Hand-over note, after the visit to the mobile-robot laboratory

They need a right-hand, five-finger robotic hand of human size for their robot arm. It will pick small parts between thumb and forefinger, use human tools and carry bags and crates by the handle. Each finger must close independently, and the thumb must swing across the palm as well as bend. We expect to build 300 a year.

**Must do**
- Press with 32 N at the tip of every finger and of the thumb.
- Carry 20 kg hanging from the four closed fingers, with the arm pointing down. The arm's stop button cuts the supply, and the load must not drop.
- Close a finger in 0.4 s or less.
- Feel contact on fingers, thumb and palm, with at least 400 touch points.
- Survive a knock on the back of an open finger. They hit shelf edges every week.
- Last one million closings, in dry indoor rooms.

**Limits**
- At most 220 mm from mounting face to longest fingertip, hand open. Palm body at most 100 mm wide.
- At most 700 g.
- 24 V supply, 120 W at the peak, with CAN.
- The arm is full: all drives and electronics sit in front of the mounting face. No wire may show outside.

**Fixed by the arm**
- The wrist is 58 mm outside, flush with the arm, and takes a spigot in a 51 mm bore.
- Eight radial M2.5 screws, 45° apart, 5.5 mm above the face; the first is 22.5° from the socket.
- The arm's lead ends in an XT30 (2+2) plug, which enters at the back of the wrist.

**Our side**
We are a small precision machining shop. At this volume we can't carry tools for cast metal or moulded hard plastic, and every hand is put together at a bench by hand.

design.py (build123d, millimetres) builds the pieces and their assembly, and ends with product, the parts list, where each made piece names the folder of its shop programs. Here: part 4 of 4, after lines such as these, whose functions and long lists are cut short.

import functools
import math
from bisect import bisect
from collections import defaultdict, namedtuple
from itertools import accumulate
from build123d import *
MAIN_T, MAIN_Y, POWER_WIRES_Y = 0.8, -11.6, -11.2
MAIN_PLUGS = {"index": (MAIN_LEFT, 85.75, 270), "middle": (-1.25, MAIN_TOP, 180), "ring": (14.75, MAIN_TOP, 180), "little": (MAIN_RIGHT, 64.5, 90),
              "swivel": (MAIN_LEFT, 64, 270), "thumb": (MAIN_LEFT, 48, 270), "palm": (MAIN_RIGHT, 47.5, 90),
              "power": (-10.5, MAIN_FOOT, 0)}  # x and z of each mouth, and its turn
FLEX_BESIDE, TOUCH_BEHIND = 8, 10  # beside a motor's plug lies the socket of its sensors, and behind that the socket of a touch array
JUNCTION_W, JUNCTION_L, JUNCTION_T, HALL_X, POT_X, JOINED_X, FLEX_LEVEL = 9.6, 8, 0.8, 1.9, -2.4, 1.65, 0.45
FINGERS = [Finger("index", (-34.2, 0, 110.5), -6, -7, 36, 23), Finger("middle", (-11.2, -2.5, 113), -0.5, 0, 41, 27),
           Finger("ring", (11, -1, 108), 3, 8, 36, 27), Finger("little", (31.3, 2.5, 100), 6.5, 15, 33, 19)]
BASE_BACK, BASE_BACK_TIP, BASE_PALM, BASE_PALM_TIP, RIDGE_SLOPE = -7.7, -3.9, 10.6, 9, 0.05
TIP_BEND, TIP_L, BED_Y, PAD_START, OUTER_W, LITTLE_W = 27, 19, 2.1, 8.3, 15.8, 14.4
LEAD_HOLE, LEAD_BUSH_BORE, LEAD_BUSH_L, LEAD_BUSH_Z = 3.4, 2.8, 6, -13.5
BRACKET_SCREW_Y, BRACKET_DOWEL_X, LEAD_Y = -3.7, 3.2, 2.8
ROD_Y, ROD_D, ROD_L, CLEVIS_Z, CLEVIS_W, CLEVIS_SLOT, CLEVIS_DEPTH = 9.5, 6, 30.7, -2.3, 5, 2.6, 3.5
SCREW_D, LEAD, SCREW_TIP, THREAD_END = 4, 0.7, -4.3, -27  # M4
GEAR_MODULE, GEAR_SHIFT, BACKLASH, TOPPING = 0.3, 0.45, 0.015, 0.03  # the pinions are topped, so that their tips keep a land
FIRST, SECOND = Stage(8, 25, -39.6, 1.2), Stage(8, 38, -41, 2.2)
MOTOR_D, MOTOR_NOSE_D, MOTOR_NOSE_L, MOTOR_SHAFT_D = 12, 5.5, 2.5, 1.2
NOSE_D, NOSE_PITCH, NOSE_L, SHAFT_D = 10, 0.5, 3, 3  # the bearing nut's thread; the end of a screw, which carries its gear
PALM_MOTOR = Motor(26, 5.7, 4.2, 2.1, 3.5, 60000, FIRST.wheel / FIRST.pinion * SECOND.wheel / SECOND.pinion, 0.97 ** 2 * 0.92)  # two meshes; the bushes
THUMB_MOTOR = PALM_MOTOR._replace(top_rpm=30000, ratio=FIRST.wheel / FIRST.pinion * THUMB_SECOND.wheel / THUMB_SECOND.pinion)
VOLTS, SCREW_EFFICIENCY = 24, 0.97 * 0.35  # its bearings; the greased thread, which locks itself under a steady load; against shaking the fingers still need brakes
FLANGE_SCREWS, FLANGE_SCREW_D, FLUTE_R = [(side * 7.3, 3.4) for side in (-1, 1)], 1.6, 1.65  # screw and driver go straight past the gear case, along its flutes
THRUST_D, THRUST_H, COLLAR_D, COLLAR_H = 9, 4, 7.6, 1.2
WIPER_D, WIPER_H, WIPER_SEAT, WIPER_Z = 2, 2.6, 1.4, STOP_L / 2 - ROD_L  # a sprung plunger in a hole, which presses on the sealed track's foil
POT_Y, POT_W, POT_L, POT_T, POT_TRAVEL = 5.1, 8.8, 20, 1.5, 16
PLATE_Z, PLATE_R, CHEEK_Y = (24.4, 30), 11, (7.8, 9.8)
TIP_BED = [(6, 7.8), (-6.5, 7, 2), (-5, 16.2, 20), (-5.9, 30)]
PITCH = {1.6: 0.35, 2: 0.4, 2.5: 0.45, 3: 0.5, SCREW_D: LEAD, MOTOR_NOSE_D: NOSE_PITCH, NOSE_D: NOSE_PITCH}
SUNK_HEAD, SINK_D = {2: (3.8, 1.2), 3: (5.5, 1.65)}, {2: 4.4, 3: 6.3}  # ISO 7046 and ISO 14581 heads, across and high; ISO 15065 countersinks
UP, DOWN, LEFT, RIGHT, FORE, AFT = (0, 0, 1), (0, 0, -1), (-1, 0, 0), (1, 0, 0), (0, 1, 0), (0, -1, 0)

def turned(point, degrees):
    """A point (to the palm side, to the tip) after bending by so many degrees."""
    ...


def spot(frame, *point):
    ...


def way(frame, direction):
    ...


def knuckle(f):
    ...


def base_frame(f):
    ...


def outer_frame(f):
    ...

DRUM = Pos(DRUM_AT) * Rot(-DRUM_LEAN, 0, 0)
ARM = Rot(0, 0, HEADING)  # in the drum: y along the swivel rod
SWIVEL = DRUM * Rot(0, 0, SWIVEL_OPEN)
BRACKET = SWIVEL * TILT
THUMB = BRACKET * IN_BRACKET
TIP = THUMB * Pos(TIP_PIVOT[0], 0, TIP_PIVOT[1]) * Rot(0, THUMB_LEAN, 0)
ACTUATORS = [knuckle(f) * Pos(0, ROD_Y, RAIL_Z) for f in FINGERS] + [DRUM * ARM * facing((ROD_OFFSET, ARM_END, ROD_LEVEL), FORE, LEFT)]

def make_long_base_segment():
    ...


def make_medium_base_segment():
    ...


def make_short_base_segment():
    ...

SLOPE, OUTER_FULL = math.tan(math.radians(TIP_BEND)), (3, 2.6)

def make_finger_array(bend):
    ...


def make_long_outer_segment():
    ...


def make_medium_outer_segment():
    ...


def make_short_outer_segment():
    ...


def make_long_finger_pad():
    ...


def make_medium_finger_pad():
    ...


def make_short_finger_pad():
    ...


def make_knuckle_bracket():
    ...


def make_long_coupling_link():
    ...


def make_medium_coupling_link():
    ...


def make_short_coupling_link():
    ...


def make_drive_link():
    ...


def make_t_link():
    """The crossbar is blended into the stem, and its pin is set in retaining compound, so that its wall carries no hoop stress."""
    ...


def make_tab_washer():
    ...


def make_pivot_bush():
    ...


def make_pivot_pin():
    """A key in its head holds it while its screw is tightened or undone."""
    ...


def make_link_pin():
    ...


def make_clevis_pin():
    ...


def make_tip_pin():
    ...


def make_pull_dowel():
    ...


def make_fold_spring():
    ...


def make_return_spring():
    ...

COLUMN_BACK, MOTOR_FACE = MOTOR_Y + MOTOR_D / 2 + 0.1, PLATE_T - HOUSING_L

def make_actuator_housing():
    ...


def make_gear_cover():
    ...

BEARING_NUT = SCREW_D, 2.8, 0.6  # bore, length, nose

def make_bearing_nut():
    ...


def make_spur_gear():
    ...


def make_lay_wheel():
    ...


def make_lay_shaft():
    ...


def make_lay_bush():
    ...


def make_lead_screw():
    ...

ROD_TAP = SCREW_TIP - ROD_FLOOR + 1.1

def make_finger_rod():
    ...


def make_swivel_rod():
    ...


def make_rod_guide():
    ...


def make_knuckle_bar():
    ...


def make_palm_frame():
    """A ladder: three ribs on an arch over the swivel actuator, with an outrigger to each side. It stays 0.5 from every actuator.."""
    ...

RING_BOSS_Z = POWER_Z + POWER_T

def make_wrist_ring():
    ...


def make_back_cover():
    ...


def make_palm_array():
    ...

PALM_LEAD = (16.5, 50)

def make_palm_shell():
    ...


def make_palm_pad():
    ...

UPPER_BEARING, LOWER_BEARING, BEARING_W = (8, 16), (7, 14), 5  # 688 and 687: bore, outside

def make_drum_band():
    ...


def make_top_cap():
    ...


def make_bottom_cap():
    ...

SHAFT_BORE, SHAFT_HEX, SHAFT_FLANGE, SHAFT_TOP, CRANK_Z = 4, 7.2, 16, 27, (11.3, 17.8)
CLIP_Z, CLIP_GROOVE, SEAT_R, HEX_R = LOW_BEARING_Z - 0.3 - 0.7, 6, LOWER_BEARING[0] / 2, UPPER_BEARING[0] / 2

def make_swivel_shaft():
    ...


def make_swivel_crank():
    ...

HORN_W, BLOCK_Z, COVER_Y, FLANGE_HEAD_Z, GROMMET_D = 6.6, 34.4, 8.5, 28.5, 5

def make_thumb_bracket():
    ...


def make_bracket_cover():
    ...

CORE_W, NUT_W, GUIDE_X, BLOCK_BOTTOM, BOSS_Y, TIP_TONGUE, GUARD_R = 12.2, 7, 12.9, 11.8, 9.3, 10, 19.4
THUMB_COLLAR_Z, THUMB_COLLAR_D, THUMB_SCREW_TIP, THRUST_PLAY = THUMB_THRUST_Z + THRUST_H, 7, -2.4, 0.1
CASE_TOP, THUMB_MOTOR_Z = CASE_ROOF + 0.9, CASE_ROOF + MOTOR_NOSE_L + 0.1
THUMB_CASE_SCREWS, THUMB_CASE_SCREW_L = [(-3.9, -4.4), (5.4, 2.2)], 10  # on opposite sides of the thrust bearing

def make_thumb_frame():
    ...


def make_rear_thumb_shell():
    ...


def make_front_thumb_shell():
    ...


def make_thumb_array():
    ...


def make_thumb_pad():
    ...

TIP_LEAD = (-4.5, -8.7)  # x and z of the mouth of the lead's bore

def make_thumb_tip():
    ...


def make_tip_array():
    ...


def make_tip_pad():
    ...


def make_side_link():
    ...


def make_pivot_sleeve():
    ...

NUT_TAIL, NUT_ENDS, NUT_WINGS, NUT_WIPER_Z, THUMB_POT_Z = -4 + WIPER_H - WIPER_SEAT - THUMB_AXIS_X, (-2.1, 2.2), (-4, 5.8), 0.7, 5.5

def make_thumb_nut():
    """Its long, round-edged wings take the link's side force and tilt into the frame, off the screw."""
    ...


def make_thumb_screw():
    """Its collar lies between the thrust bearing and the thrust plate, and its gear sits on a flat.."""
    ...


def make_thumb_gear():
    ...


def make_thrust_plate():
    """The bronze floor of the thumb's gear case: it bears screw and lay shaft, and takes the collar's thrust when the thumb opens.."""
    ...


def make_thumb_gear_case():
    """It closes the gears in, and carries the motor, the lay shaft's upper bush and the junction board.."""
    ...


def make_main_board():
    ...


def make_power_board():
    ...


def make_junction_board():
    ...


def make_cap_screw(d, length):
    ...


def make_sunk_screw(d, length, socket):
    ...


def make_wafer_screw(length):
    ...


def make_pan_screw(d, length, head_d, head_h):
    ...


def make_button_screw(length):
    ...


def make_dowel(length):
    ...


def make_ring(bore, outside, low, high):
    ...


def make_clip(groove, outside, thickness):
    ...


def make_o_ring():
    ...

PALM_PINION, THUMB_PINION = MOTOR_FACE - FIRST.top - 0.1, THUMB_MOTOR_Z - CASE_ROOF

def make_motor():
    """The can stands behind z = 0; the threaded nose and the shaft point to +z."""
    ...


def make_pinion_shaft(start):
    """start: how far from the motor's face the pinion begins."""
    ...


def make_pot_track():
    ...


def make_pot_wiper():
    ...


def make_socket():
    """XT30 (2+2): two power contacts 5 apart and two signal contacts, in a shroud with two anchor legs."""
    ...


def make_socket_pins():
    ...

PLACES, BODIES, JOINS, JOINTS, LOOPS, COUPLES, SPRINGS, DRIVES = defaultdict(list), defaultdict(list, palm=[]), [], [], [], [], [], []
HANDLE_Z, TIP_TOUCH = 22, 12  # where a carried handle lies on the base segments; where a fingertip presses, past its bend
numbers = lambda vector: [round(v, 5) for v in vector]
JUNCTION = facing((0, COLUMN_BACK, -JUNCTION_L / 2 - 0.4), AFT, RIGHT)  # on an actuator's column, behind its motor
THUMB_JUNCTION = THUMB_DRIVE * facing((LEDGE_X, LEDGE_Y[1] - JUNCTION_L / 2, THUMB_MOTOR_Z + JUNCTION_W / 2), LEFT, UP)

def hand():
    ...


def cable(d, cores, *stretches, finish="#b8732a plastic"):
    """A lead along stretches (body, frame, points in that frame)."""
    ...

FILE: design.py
def leads():
    """A motor has three flat-bonded wires for its phases. Its Hall sensors' flex and its potentiometer's meet on a junction board. Flexes are 2.4 wide.

    Each lead hangs in a slack bow at the pivots that it passes. The thumb's go through the 4 bore of the swivel shaft: first the tongues of
    the flexes, 3.5 and 2.5 wide, then the wires' crimped contacts, which are latched into their housing afterwards..
    """
    home, swivel = Location(), ACTUATORS[-1]
    sensor_flex, hall_flex, touch_flex, pot_flex = (functools.partial(cable, 0.3, cores) for cores in (6, 5, 4, 3))
    thick_wires = functools.partial(cable, 0.8, 3, finish="black plastic")  # AWG 26, in PTFE
    mouth = lambda name: Pos(MAIN_PLUGS[name][0], MAIN_Y - MAIN_T, MAIN_PLUGS[name][1]) * Rot(0, -MAIN_PLUGS[name][2], 0)
    phases = lambda name: ("palm", mouth(name), (0, -1, -1.2), (0, -1, 0.3))
    sensors = lambda name, x=FLEX_BESIDE: ("palm", mouth(name), (x, -0.45, -0.8), (x, -0.45, 0.4))
    touch = lambda name: ("palm", mouth(name), *((FLEX_BESIDE, y, z) for y, z in ((-1.4, -1), (-1.5, 4), (-0.7, 8.6), (-0.45, TOUCH_BEHIND))))
    in_palm = lambda *points: ("palm", home, *points)
    end, level = MOTOR_FACE + PALM_MOTOR.length, JUNCTION_T + FLEX_LEVEL
    plugged = lambda body, board, x: (body, board, (x, -JUNCTION_L / 2 - 0.2, level), (x, 0.4 - JUNCTION_L / 2, level))
    joined = lambda body, board: (body, board, (JOINED_X, JUNCTION_L / 2 - 0.4, level), (JOINED_X, JUNCTION_L / 2 + 0.3, level))
    off_motor = lambda at, x: ("palm", at, (x, -14.5, end), (x, -14, -6), (x, -12.2, -1.5), (x, -12, 1), (x, -12.9, 2.9), (x, -14.6, 4.3))
    ways = [(-2.5, [(-35.9, -8.6, 93.9), (-35.9, -10.5, 91.6), (-35, -12, 88.4), (-32.3, -13.1, 86.2)],
             [(-31, -9.2, 91.5), (-31, -10.5, 84), (-30.5, -12.3, 78.8)], [(-33, -10, 92.5), (-33, -11, 83), (-31.8, -13.3, 78.4)]),
            (3.5, [(-6.3, -11, 97.6), (-3.9, -12.8, 96.8), (-1.8, -13.3, 94.7)], [(-11.2, -11.5, 95.3), (-9.8, -12.7, 93.8)],
             [(-10.3, -11.8, 97.4), (-9.4, -13.6, 94.6)]),
            (3, [(13.2, -8.4, 94.6), (14, -11, 95.3), (14.6, -12.6, 94.4)], [(8.4, -9.4, 91.9), (7.5, -10.7, 93.3), (7, -12.1, 93.5)],
             [(8.5, -10.4, 94.4), (7.2, -12.7, 94.8)]),
            (3.5, [(34.3, -6, 83.2), (33.7, -8.2, 80), (32.8, -10.4, 73), (31.3, -12.4, 66.8), (28.6, -13.3, 64.7)],
             [(29.3, -6.3, 81), (28, -9.5, 77), (27.5, -12.2, 73.3)], [(30.6, -7.5, 82.5), (30, -11, 77), (28.6, -13.4, 73.2)])]
    found = []
    for f, at, (x, wires, flex, array) in zip(FINGERS, ACTUATORS, ways):
        found += [thick_wires(off_motor(at, x), in_palm(*wires), phases(f.name)),
                  sensor_flex(joined("palm", at * JUNCTION), ("palm", at, (1.4, -7.4, 1.7), (0.2, -13, 1.9)), in_palm(*flex), sensors(f.name)),
                  touch_flex((f"{f.name} outer", outer_frame(f), (0, BED_Y, 10.5), (0, 1.2, 8.5), (0, 1.6, 4.6), (0, 2.7, 1), (0, 2.4, -1.3)),
                             (f"{f.name} base", base_frame(f), (1, -0.8, f.base - 6.5), (2.3, -0.3, f.base - 12), (2.5, 1.2, 14)),
                             ("palm", knuckle(f), (2, 4.5, 0.5), (0, 3.3, -5), (0, LEAD_Y, -9), (0, LEAD_Y, -13.3),
                              (0, 1.2, -15.2), (0, -5.5, -15)), in_palm(*array), touch(f.name))]
    for at in ACTUATORS:
        found += [hall_flex(("palm", at, *((HALL_X, y, end + z) for y, z in ((-12.5, 0), (-12.1, 2.6), (-10.5, 3.7), (-9, 2.6), (-8.4, 0.9), (-7.3, 0.2)))),
                            plugged("palm", at * JUNCTION, HALL_X)),
                  pot_flex(("palm", at, (-POT_W / 2, 5.8, -9.4), (-5.3, 5.3, -9.4), (-5.7, 3.6, -9.4), (-5.8, -4.4, -9.7), (-5, -5.8, -9.8), (-3.4, -6.15, -9.8)),
                           plugged("palm", at * JUNCTION, POT_X))]
    found += [touch_flex(("palm", Pos(PALM_LEAD[0], 0, PALM_LEAD[1]), (0, 19, 0), (0, 17, 0), (-1, 15.3, -2), (-2.2, 15.2, -8), (-2, 14.8, -14)),
                         in_palm((20, 12.5, 32), (26, 6, 31), (27, -6, 33), (27.6, -10.8, 42), (27.3, -12.4, 46.6)), sensors("palm", 0)),
              cable(1.1, 6, in_palm((0, POWER_WIRES_Y, RING_BOSS_Z), (-0.6, -11.7, 13), (-4.2, -14.2, 16.4), (-8.4, -15.2, 21), (-10.2, -13.8, 25.5)), phases("power"),
                    finish="red plastic")]

    # Six leads pass the frame's arch beside the swivel actuator, one over the other, and rise behind the frame to the board's edge
    arch = lambda k: [("palm", swivel, (6.6, k - 6.3, -13), (6.5, k - 6.3, -18)),
                      in_palm((-8.2, -5.6, 24.5 + k), (-8.4, -8.6, 24.6 + k), (-10.2, -10.5, 24.6 + k), (-13.5, -10.7, 24.7 + k), (-20, -10.3, 25 + k),
                              (-25.4 + 0.4 * k, -9.9, 30 + 0.6 * k))]
    rise = lambda k, z: in_palm((-30.6 + 0.2 * k, -7 - 0.7 * k, 37), *[(-32, -10.2 - 0.2 * k, z)] * bool(z))
    through_drum = lambda y, k: [("swivel", BRACKET, (-9, 0.7 * y, 32.6), (-4.5, 0.7 * y, 32)),
                                 ("swivel", SWIVEL, (-1, y, 30.8), (0, y, 27.5), (0, y, 16), (0, y, 4.5)),
                                 ("palm", DRUM * ARM, (0.9 + y, -1.6, 1.6), (0.9 + y, -5.5, 1.9), (0.9 + y, -10, 4.3), (0.9 + y, -17, 5.2)), *arch(k)]
    to_pivot = lambda side: [(x, side * y, z) for x, y, z in ((-4.6, 5.2, 16), (-4.8, 5.2, 3), (-4.7, 5.2, -1.5), (-3.5, 4.7, -3.6), (-1.8, 3.1, -4.2),
                                                              (0.4, 1.5, -4.4))]  # to near the pivot's axis, where the joint asks no length
    top = THUMB_MOTOR_Z + THUMB_MOTOR.length
    off_pad = lambda y: [(9.5, y, 53.3), (3, -3, 52.7), (0.2, -3.8, 52.6), (-1, -4.1, 51), (-1.4, -4, 45), (-2.9, -5.3, 33), (-3.3, -5.7, 24),
                         *to_pivot(-1)]
    found += [thick_wires(("palm", swivel, (0.4, -12.5, end), (1.2, -11.8, end + 2.6), (3.6, -10.2, end + 3.6), (6, -8.3, end + 2.2), (6.8, -6.9, end - 0.4)),
                          *arch(1), rise(1, 56), in_palm((-31.8, -12.6, 62.2)), phases("swivel")),
              sensor_flex(joined("palm", swivel * JUNCTION), ("palm", swivel, (2.6, -6.4, 1.3), (4.8, -6.6, 1), (6, -6.5, -1.4)), *arch(0),
                          rise(0, 50), in_palm((-30.6, -12.3, 55.2)), sensors("swivel")),
              thick_wires(("thumb", THUMB, (-0.55, 3, top - 2), (-1.1, 4.6, top - 8), (-1.3, 6.9, 34), (-2.6, 7, 24), *to_pivot(1)),
                          *through_drum(0.8, 2), rise(2, 43), in_palm((-31.3, -12.9, 47)), phases("thumb")),
              sensor_flex(joined("thumb", THUMB_JUNCTION), ("thumb", THUMB, (-2.9, 6.8, 31.4), (-3.7, 6.2, 24), *to_pivot(1)), *through_drum(0.1, 3),
                          rise(3, 0), in_palm((-30.4, -11.9, 39.4)), sensors("thumb")),
              touch_flex(("thumb", THUMB, (13.7, -2.5, 51.6), (13.6, -2.5, 53), (12.3, -2.5, 53.8), *off_pad(-2.5)), *through_drum(-0.4, 4), rise(4, 0),
                         in_palm((-30.9, -12.9, 39.3)), touch("thumb")),
              touch_flex(("thumb tip", TIP, (-4.9, 0, 6.5), (TIP_LEAD[0], 0, 3), (TIP_LEAD[0], 0, -3.5), (-3.8, 0, -5.2)), ("thumb", THUMB, *off_pad(0)[1:]),
                         *through_drum(-0.8, 5), rise(5, 50), in_palm((-31.2, -13.2, 55.4)), touch("swivel")),
              hall_flex(("thumb", THUMB, (-1.1, -1.4, top - 2), (-1.7, -2.6, top - 8), (-2.7, -4.4, 34.8)), plugged("thumb", THUMB_JUNCTION, HALL_X)),
              pot_flex(("thumb", THUMB, (-4.7, -3, THUMB_POT_Z + POT_L / 2), (-4.3, -4.7, 20), (-3.3, -5, 25.5), (-2.9, -4.3, 28.1)),
                       plugged("thumb", THUMB_JUNCTION, POT_X))]
    return found


def made(name, material, finish=None, **more):
    return name, {"folder": name.lower().replace(" ", "_").replace("-", "_"), "material": material, "finish": finish or material, **more}


def thread(male, d, start, end):
    return [{"male": male, "d": d, "pitch": PITCH[d], "from": [0, 0, start], "to": [0, 0, end]}]


def own_screw(name, standard, d, length, start=0.0, finish="blackened steel"):
    return name, {"bought": f"{standard} M{d}x{length}", "material": "stainless steel 304", "finish": finish,
                  "threads": thread(True, d, start, -length)}


def pair(names, bought, grams, finish="stainless steel", material="stainless steel 420", **first):
    return [(name, {"bought": bought, "material": material, "finish": finish, "grams": g, **more})
            for name, g, more in zip(names, grams, (first, {}))]


if __name__ == "__main__":
    order = hand()
    every = lambda name, piece: [place * piece for place in PLACES[name]]
    assembly = Compound(children=[
        *every("Wrist ring", make_wrist_ring()),  # Wrist ring
        *every("Palm frame", make_palm_frame()),  # Palm frame
        *every("Knuckle bar", make_knuckle_bar()),  # Knuckle bar
        *every("Back cover", make_back_cover()),  # Back cover
        *every("Palm shell", make_palm_shell()),  # Palm shell
        *every("Palm pad", make_palm_pad()),  # Palm pad
        *every("Palm array", make_palm_array()),  # Palm array
        *every("Main board", make_main_board()),  # Main board
        *every("Power board", make_power_board()),  # Power board
        *every("Junction board", make_junction_board()),  # Junction board
        *every("Knuckle bracket", make_knuckle_bracket()),  # Knuckle bracket
        *every("Tab washer", make_tab_washer()),  # Tab washer
        *every("Long base segment", make_long_base_segment()),  # Long base segment
        *every("Medium base segment", make_medium_base_segment()),  # Medium base segment
        *every("Short base segment", make_short_base_segment()),  # Short base segment
        *every("Long outer segment", make_long_outer_segment()),  # Long outer segment
        *every("Medium outer segment", make_medium_outer_segment()),  # Medium outer segment
        *every("Short outer segment", make_short_outer_segment()),  # Short outer segment
        *every("Long finger pad", make_long_finger_pad()),  # Long finger pad
        *every("Medium finger pad", make_medium_finger_pad()),  # Medium finger pad
        *every("Short finger pad", make_short_finger_pad()),  # Short finger pad
        *every("Long coupling link", make_long_coupling_link()),  # Long coupling link
        *every("Medium coupling link", make_medium_coupling_link()),  # Medium coupling link
        *every("Short coupling link", make_short_coupling_link()),  # Short coupling link
        *every("Long finger array", make_finger_array(FINGERS[1].outer)),  # Long finger array
        *every("Medium finger array", make_finger_array(FINGERS[0].outer)),  # Medium finger array
        *every("Short finger array", make_finger_array(FINGERS[3].outer)),  # Short finger array
        *every("T-link", make_t_link()),  # T-link
        *every("Pivot bush", make_pivot_bush()),  # Pivot bush
        *every("Pivot pin", make_pivot_pin()),  # Pivot pin
        *every("Link pin", make_link_pin()),  # Link pin
        *every("Clevis pin", make_clevis_pin()),  # Clevis pin
        *every("Pull dowel", make_pull_dowel()),  # Pull dowel
        *every("Fold spring", make_fold_spring()),  # Fold spring
        *every("Return spring", make_return_spring()),  # Return spring
        *every("Actuator housing", make_actuator_housing()),  # Actuator housing
        *every("Gear cover", make_gear_cover()),  # Gear cover
        *every("Spur gear", make_spur_gear()),  # Spur gear
        *every("Lay wheel", make_lay_wheel()),  # Lay wheel
        *every("Lay shaft", make_lay_shaft()),  # Lay shaft
        *every("Lay bush", make_lay_bush()),  # Lay bush
        *every("Lead screw", make_lead_screw()),  # Lead screw
        *every("Finger rod", make_finger_rod()),  # Finger rod
        *every("Swivel rod", make_swivel_rod()),  # Swivel rod
        *every("Rod guide", make_rod_guide()),  # Rod guide
        *every("Bearing nut", make_bearing_nut()),  # Bearing nut
        *every("Drum band", make_drum_band()),  # Drum band
        *every("Top cap", make_top_cap()),  # Top cap
        *every("Bottom cap", make_bottom_cap()),  # Bottom cap
        *every("Swivel shaft", make_swivel_shaft()),  # Swivel shaft
        *every("Swivel crank", make_swivel_crank()),  # Swivel crank
        *every("Drive link", make_drive_link()),  # Drive link
        *every("Thumb bracket", make_thumb_bracket()),  # Thumb bracket
        *every("Bracket cover", make_bracket_cover()),  # Bracket cover
        *every("Thumb frame", make_thumb_frame()),  # Thumb frame
        *every("Rear thumb shell", make_rear_thumb_shell()),  # Rear thumb shell
        *every("Front thumb shell", make_front_thumb_shell()),  # Front thumb shell
        *every("Thumb pad", make_thumb_pad()),  # Thumb pad
        *every("Thumb array", make_thumb_array()),  # Thumb array
        *every("Thumb tip", make_thumb_tip()),  # Thumb tip
        *every("Tip pad", make_tip_pad()),  # Tip pad
        *every("Tip array", make_tip_array()),  # Tip array
        *every("Tip pin", make_tip_pin()),  # Tip pin
        *every("Side link", make_side_link()),  # Side link
        *every("Pivot sleeve", make_pivot_sleeve()),  # Pivot sleeve
        *every("Thumb nut", make_thumb_nut()),  # Thumb nut
        *every("Thumb screw", make_thumb_screw()),  # Thumb screw
        *every("Thumb gear", make_thumb_gear()),  # Thumb gear
        *every("Thrust plate", make_thrust_plate()),  # Thrust plate
        *every("Thumb gear case", make_thumb_gear_case()),  # Thumb gear case
        *every("Finger gearmotor", make_motor()),  # Finger gearmotor
        *every("Finger gearmotor shaft", make_pinion_shaft(PALM_PINION)),  # Finger gearmotor shaft
        *every("Swivel gearmotor", make_motor()),  # Swivel gearmotor
        *every("Swivel gearmotor shaft", make_pinion_shaft(PALM_PINION)),  # Swivel gearmotor shaft
        *every("Thumb gearmotor", make_motor()),  # Thumb gearmotor
        *every("Thumb gearmotor shaft", make_pinion_shaft(THUMB_PINION)),  # Thumb gearmotor shaft
        *every("Potentiometer", make_pot_track()),  # Potentiometer
        *every("Wiper", make_pot_wiper()),  # Wiper
        *every("Thrust race", make_ring(SCREW_D, THRUST_D - 0.2, 0, THRUST_H / 2)),  # Thrust race
        *every("Thrust seat", make_ring(SCREW_D + 0.2, THRUST_D, THRUST_H / 2, THRUST_H)),  # Thrust seat
        *every("Upper bearing", make_ring(10.65, UPPER_BEARING[1], 0, BEARING_W)),  # Upper bearing
        *every("Upper bearing race", make_ring(UPPER_BEARING[0], 10.6, 0, BEARING_W)),  # Upper bearing race
        *every("Lower bearing", make_ring(9.35, LOWER_BEARING[1], 0, BEARING_W)),  # Lower bearing
        *every("Lower bearing race", make_ring(LOWER_BEARING[0], 9.3, 0, BEARING_W)),  # Lower bearing race
        *every("Rod seal", make_o_ring()),  # Rod seal
        *every("Socket", make_socket()),  # Socket
        *every("Socket pins", make_socket_pins()),  # Socket pins
        *every("Shim", make_ring(LOWER_BEARING[0] + 0.1, 9, 0, 0.3)),  # Shim
        *every("Lead bush", make_ring(LEAD_BUSH_BORE, LEAD_HOLE - 0.1, 0, LEAD_BUSH_L)),  # Lead bush
        *every("Lead grommet", make_ring(SHAFT_BORE, GROMMET_D - 0.1, 0, PLATE_Z[1] - SHAFT_TOP)),  # Lead grommet
        *every("Pin clip", make_clip(1.5, 4, 0.4)),  # Pin clip
        *every("Shaft clip", make_clip(CLIP_GROOVE, 12, 0.7)),  # Shaft clip
        *every("Crossbar pin", make_dowel(16)),  # Crossbar pin
        *every("Nut dowel", make_dowel(10)),  # Nut dowel
        *every("Locating dowel", make_dowel(10)),  # Locating dowel
        *every("Link dowel", make_dowel(6)),  # Link dowel
        *every("Short dowel", make_dowel(5)),  # Short dowel
        *every("Link stub", make_dowel(3)),  # Link stub
        *every("Gear cover screw", make_cap_screw(1.6, 5)),  # Gear cover screw
        *every("Cap screw", make_cap_screw(1.6, 6)),  # Cap screw
        *every("Flange screw", make_cap_screw(FLANGE_SCREW_D, 8)),  # Flange screw
        *every("Gear case screw", make_cap_screw(1.6, THUMB_CASE_SCREW_L)),  # Gear case screw
        *every("Drum screw", make_cap_screw(2, 6)),  # Drum screw
        *every("Frame screw", make_cap_screw(2.5, 8)),  # Frame screw
        *every("Bracket screw", make_cap_screw(2.5, 10)),  # Bracket screw
        *every("Short sunk screw", make_sunk_screw(2, 4, None)),  # Short sunk screw
        *every("Sunk screw", make_sunk_screw(2, 5, 1.3)),  # Sunk screw
        *every("Large sunk screw", make_sunk_screw(3, 8, 2)),  # Large sunk screw
        *every("Wafer screw", make_wafer_screw(4)),  # Wafer screw
        *every("Side screw", make_pan_screw(2, 6, 4, 1.6)),  # Side screw
        *every("Foot screw", make_pan_screw(2.2, 6.5, 4.2, 1.8)),  # Foot screw
        *every("Button screw", make_button_screw(6)),  # Button screw
        *every("Lap screw", make_button_screw(12)),  # Lap screw
    ])

    SOFT, HARD, STAINLESS, BRASS = "aluminium 6061-T6", "aluminium 7075-T6", "stainless steel 303", "brass C360"
    BRIGHT, DARK, PAINT, RUBBER, BLACK = "aluminium", "#45433f anodised aluminium", "#403e3b paint", "black rubber", "blackened steel"
    SIZES = ("Long", "Medium", "Short")
    array = lambda name, points, grams: (name,
                                         {"bought": f"flexible touch sensor array, {points} points, 3.3 V I2C", "material": "PET",
                                          "finish": "#b8732a plastic", "grams": grams})
    standard = lambda name, size, finish=BLACK: (name, {"bought": size, "finish": finish})
    coreless = lambda name, shaft="", m=PALM_MOTOR: pair(
        (name, f"{name} shaft"), f"brushless DC motor {MOTOR_D} x {m.length}, {m.ohms} Ohm, {m.per_amp} mNm/A, {m.rated} mNm rated, with Hall sensors "
        f"and a pinion of {FIRST.pinion} teeth, module {GEAR_MODULE}{shaft}, for {m.top_rpm} rpm", (13, 0.1),
        threads=thread(True, MOTOR_NOSE_D, 0, MOTOR_NOSE_L))
    at_fingertip = lambda f: {"on": BODIES[f"{f.name} outer"][0], "newtons": 32, "way": numbers(way(outer_frame(f), (0, *turned((-1, 0), TIP_BEND)))),
                              "at": numbers(spot(outer_frame(f), 0, 1 + TIP_TOUCH * SLOPE, f.outer + TIP_TOUCH))}
    product = {
        "name": "X-Hand five-finger robot hand, right",
        "yearly": 300,
        "pieces": dict([
            made("Wrist ring", HARD, BRIGHT), made("Palm frame", HARD, BRIGHT), made("Knuckle bar", HARD, DARK), made("Back cover", "PA12", PAINT),
            made("Palm shell", "PA12", PAINT),
            made("Palm pad", "rubber NBR", RUBBER), *(made(f"{name} board", "FR4", "green plastic") for name in ("Main", "Power", "Junction")),
            made("Knuckle bracket", HARD, BRIGHT), made("Tab washer", "stainless steel 304"), made("T-link", "phosphor bronze"),
            made("Pivot bush", "phosphor bronze"),
            *(made(f"{size} base segment", HARD, BRIGHT) for size in SIZES), *(made(f"{size} outer segment", SOFT, DARK) for size in SIZES),
            *(made(f"{size} finger pad", "rubber NBR", RUBBER) for size in SIZES),
            *(made(f"{size} coupling link", "stainless steel 304") for size in SIZES),
            *(made(name, "stainless steel 420") for name in ("Pivot pin", "Link pin", "Clevis pin", "Tip pin", "Pull dowel")), made("Swivel shaft", STAINLESS),
            made("Fold spring", "spring steel"), made("Return spring", "spring steel", flexible=True),
            made("Actuator housing", SOFT, BRIGHT), made("Gear cover", SOFT, BRIGHT), made("Rod guide", "phosphor bronze"),
            *(made(name, "stainless steel 420") for name in ("Spur gear", "Lay wheel", "Lay shaft")), made("Lay bush", "phosphor bronze"),
            made("Bearing nut", "phosphor bronze", threads=thread(True, NOSE_D, BEARING_NUT[2], BEARING_NUT[1])),
            made("Thumb gear", "stainless steel 420"), made("Thrust plate", "phosphor bronze"), made("Thumb gear case", SOFT, BRIGHT),
            made("Lead screw", STAINLESS, threads=thread(True, SCREW_D, SCREW_TIP, THREAD_END)),
            made("Thumb screw", STAINLESS, threads=thread(True, SCREW_D, THUMB_SCREW_TIP, BLOCK_BOTTOM)),
            *(made(name, BRASS, threads=thread(False, SCREW_D, -ROD_L, ROD_TAP - ROD_L)) for name in ("Finger rod", "Swivel rod")),
            made("Thumb nut", BRASS, threads=thread(False, SCREW_D, *NUT_ENDS)),
            made("Drum band", SOFT, BRIGHT), made("Top cap", SOFT, DARK), made("Bottom cap", SOFT, DARK), made("Swivel crank", BRASS),
            made("Drive link", "brass C260"),
            made("Thumb bracket", HARD, BRIGHT), made("Thumb frame", HARD, DARK), made("Thumb tip", SOFT, DARK),
            made("Side link", "stainless steel 304", BLACK), made("Pivot sleeve", "phosphor bronze"),
            *(made(name, "PA12", PAINT) for name in ("Bracket cover", "Rear thumb shell", "Front thumb shell")),
            made("Thumb pad", "rubber NBR", RUBBER), made("Tip pad", "rubber NBR", RUBBER),
            array("Long finger array", 60, 0.2), array("Medium finger array", 52, 0.2), array("Short finger array", 48, 0.2),
            array("Thumb array", 60, 0.2), array("Tip array", 24, 0.1), array("Palm array", 168, 1),
            *coreless("Finger gearmotor"), *coreless("Swivel gearmotor"), *coreless("Thumb gearmotor", ", on a short shaft"),
            *pair(("Potentiometer", "Wiper"), f"sealed foil potentiometer 10 kOhm, {POT_TRAVEL} mm travel, IP65, with sprung wiper {WIPER_D} x {WIPER_H}",
                  (0.5, 0.02), "black plastic", "PBT-GF30"),
            *pair(("Thrust race", "Thrust seat"), "thrust ball bearing F4-9M, 4 x 9 x 4", (0.6, 0.6)),
            *(standard(name, "BEARING 688", "stainless steel") for name in ("Upper bearing", "Upper bearing race")),
            *pair(("Lower bearing", "Lower bearing race"), "ball bearing 687ZZ, 7 x 14 x 5", (2, 1)),
            *((name, {"bought": "XT30 (2+2) board socket, 15 A", "material": material, "finish": finish, "grams": g})
              for name, material, finish, g in (("Socket", "PA6", "black plastic", 0.4), ("Socket pins", BRASS, "gold", 1))),
            ("Shim", {"bought": "shim ring 7 x 9 x 0.3", "material": "stainless steel 304", "finish": "stainless steel"}),
            ("Lead bush", {"bought": "polyamide cable sleeve 3.3 x 2.8 x 6", "material": "PA6", "finish": "black plastic"}),
            ("Lead grommet", {"bought": "polyamide cable sleeve 4.9 x 4 x 3", "material": "PA6", "finish": "black plastic"}),
            standard("Rod seal", "ORING 6x1", RUBBER), standard("Pin clip", "DIN6799 1.5", "stainless steel"), standard("Shaft clip", "DIN6799 6"),
            *((name, {"bought": f"ISO 8734 hardened dowel pin 2 x {length}", "material": "bearing steel 100Cr6", "finish": "steel"})
              for name, length in (("Crossbar pin", 16), ("Nut dowel", 10), ("Locating dowel", 10), ("Link dowel", 6), ("Short dowel", 5), ("Link stub", 3))),
            standard("Gear cover screw", "ISO4762 M1.6x5"), standard("Flange screw", "ISO4762 M1.6x8"), standard("Drum screw", "ISO4762 M2x6"),
            standard("Gear case screw", f"ISO4762 M1.6x{THUMB_CASE_SCREW_L}"),
            standard("Cap screw", "ISO4762 M1.6x6"), standard("Frame screw", "ISO4762 M2.5x8"), standard("Lap screw", "ISO7380 M2.5x12"),
            standard("Bracket screw", "ISO4762 M2.5x10"), standard("Side screw", "ISO7045 M2x6"),
            standard("Foot screw", "TAPPING 2.2x6.5"), standard("Button screw", "ISO7380 M2.5x6"),
            own_screw("Short sunk screw", "ISO 7046 countersunk screw", 2, 4, -SUNK_HEAD[2][1]),
            own_screw("Sunk screw", "ISO 14581 countersunk screw", 2, 5, -SUNK_HEAD[2][1], "stainless steel"),
            own_screw("Large sunk screw", "ISO 14581 countersunk screw", 3, 8, -SUNK_HEAD[3][1]),
            own_screw("Wafer screw", "wafer head screw", 2, 4, finish="stainless steel")]),
        # Screws, motor noses and bearing nuts in metal go in with threadlocker. The screws' gears sit on flats, with retaining compound.
        # Gear cases, bearings and lead screws are packed with grease, which the rods' seals keep in.
        "bodies": dict(BODIES), "joins": JOINS, "joints": JOINTS, "loops": LOOPS, "couples": COUPLES, "springs": SPRINGS, "drives": DRIVES,
        "order": order,
        # Rails: 24 V, 5 A at the peak, from the arm through the socket, the power board's fuse and the ribbon to the main board, with CAN beside it;
        # the arm's stop button cuts it, and the screws then hold a steady load; the fingers' brakes against shaking are still to come.
        # 3.3 V, 0.3 A from the main board's step-down converter, for controller, Hall sensors, potentiometers and touch arrays.
        # The power board switches the rail on slowly, dumps what the motors give back into a resistor from 29 V, and has a surge diode behind that.
        # Each motor has its own 8 A three-phase driver and three wires to a 3.5 A plug: it takes 0.5 A, and 3.5 A for a squeeze.
        # Its Hall sensors and its axis's potentiometer plug into a junction board, from which a six-way flex brings the first to the driver
        # and the second to the controller.
        # The controller sets each driver's current limit as a share of that driver's own reference, and reads the rail on a shunt and the
        # board's heat on a thermistor. A squeeze draws 2.9 A from the rail, so the fingers are tightened in turn; their screws then hold without current.
        # Each of the seven touch arrays goes by a four-way flex to a socket of its own on the main board's I2C switch.
        "cables": leads(),
        "tools": [{"on": BODIES[f"{f.name} base"][0], "at": numbers(spot(base_frame(f), 0, BASE_PALM_TIP, HANDLE_Z)), "payload_kg": 5}
                  for f in FINGERS],  # 20 kg hang in the four fingers
        "show": [{"move": {"thumb swivel": 86}, "seconds": 1}, {"move": {"index knuckle": 37, "thumb base": 10.5}, "seconds": 0.9},
                 {"move": {"index knuckle": 0, "thumb base": 0}, "seconds": 0.6},
                 {"move": {"thumb swivel": 10, **{f"{f.name} knuckle": 35 + 10 * k for k, f in enumerate(FINGERS)}}, "seconds": 0.9},
                 {"move": {f"{f.name} knuckle": 70 for f in FINGERS}, "seconds": 0.7},
                 {"move": {"thumb swivel": 30, "thumb base": 14}, "seconds": 0.8},
                 {"move": {"thumb swivel": 0, "thumb base": 0}, "seconds": 0.6}, {"move": {f"{f.name} knuckle": 0 for f in FINGERS}, "seconds": 0.8}],
        # The fingers are shut to carry this
        "carries": [{"on": [BODIES[f"{f.name} base"][0] for f in FINGERS], "newtons": 200, "way": list(UP)}],
        "spec": {"grams": 615, "volts": VOLTS, "watts": 120,
                 "loads": [*map(at_fingertip, FINGERS),
                           {"on": "Thumb tip-1", "newtons": 32, "way": numbers(way(TIP, LEFT)),
                            "at": numbers(spot(TIP, TIP_BED[2][0], 0, TIP_BED[2][1]))}]},
        "stands": False, "mounted": ["Wrist ring-1"], "part_of": "robot arm",
    }
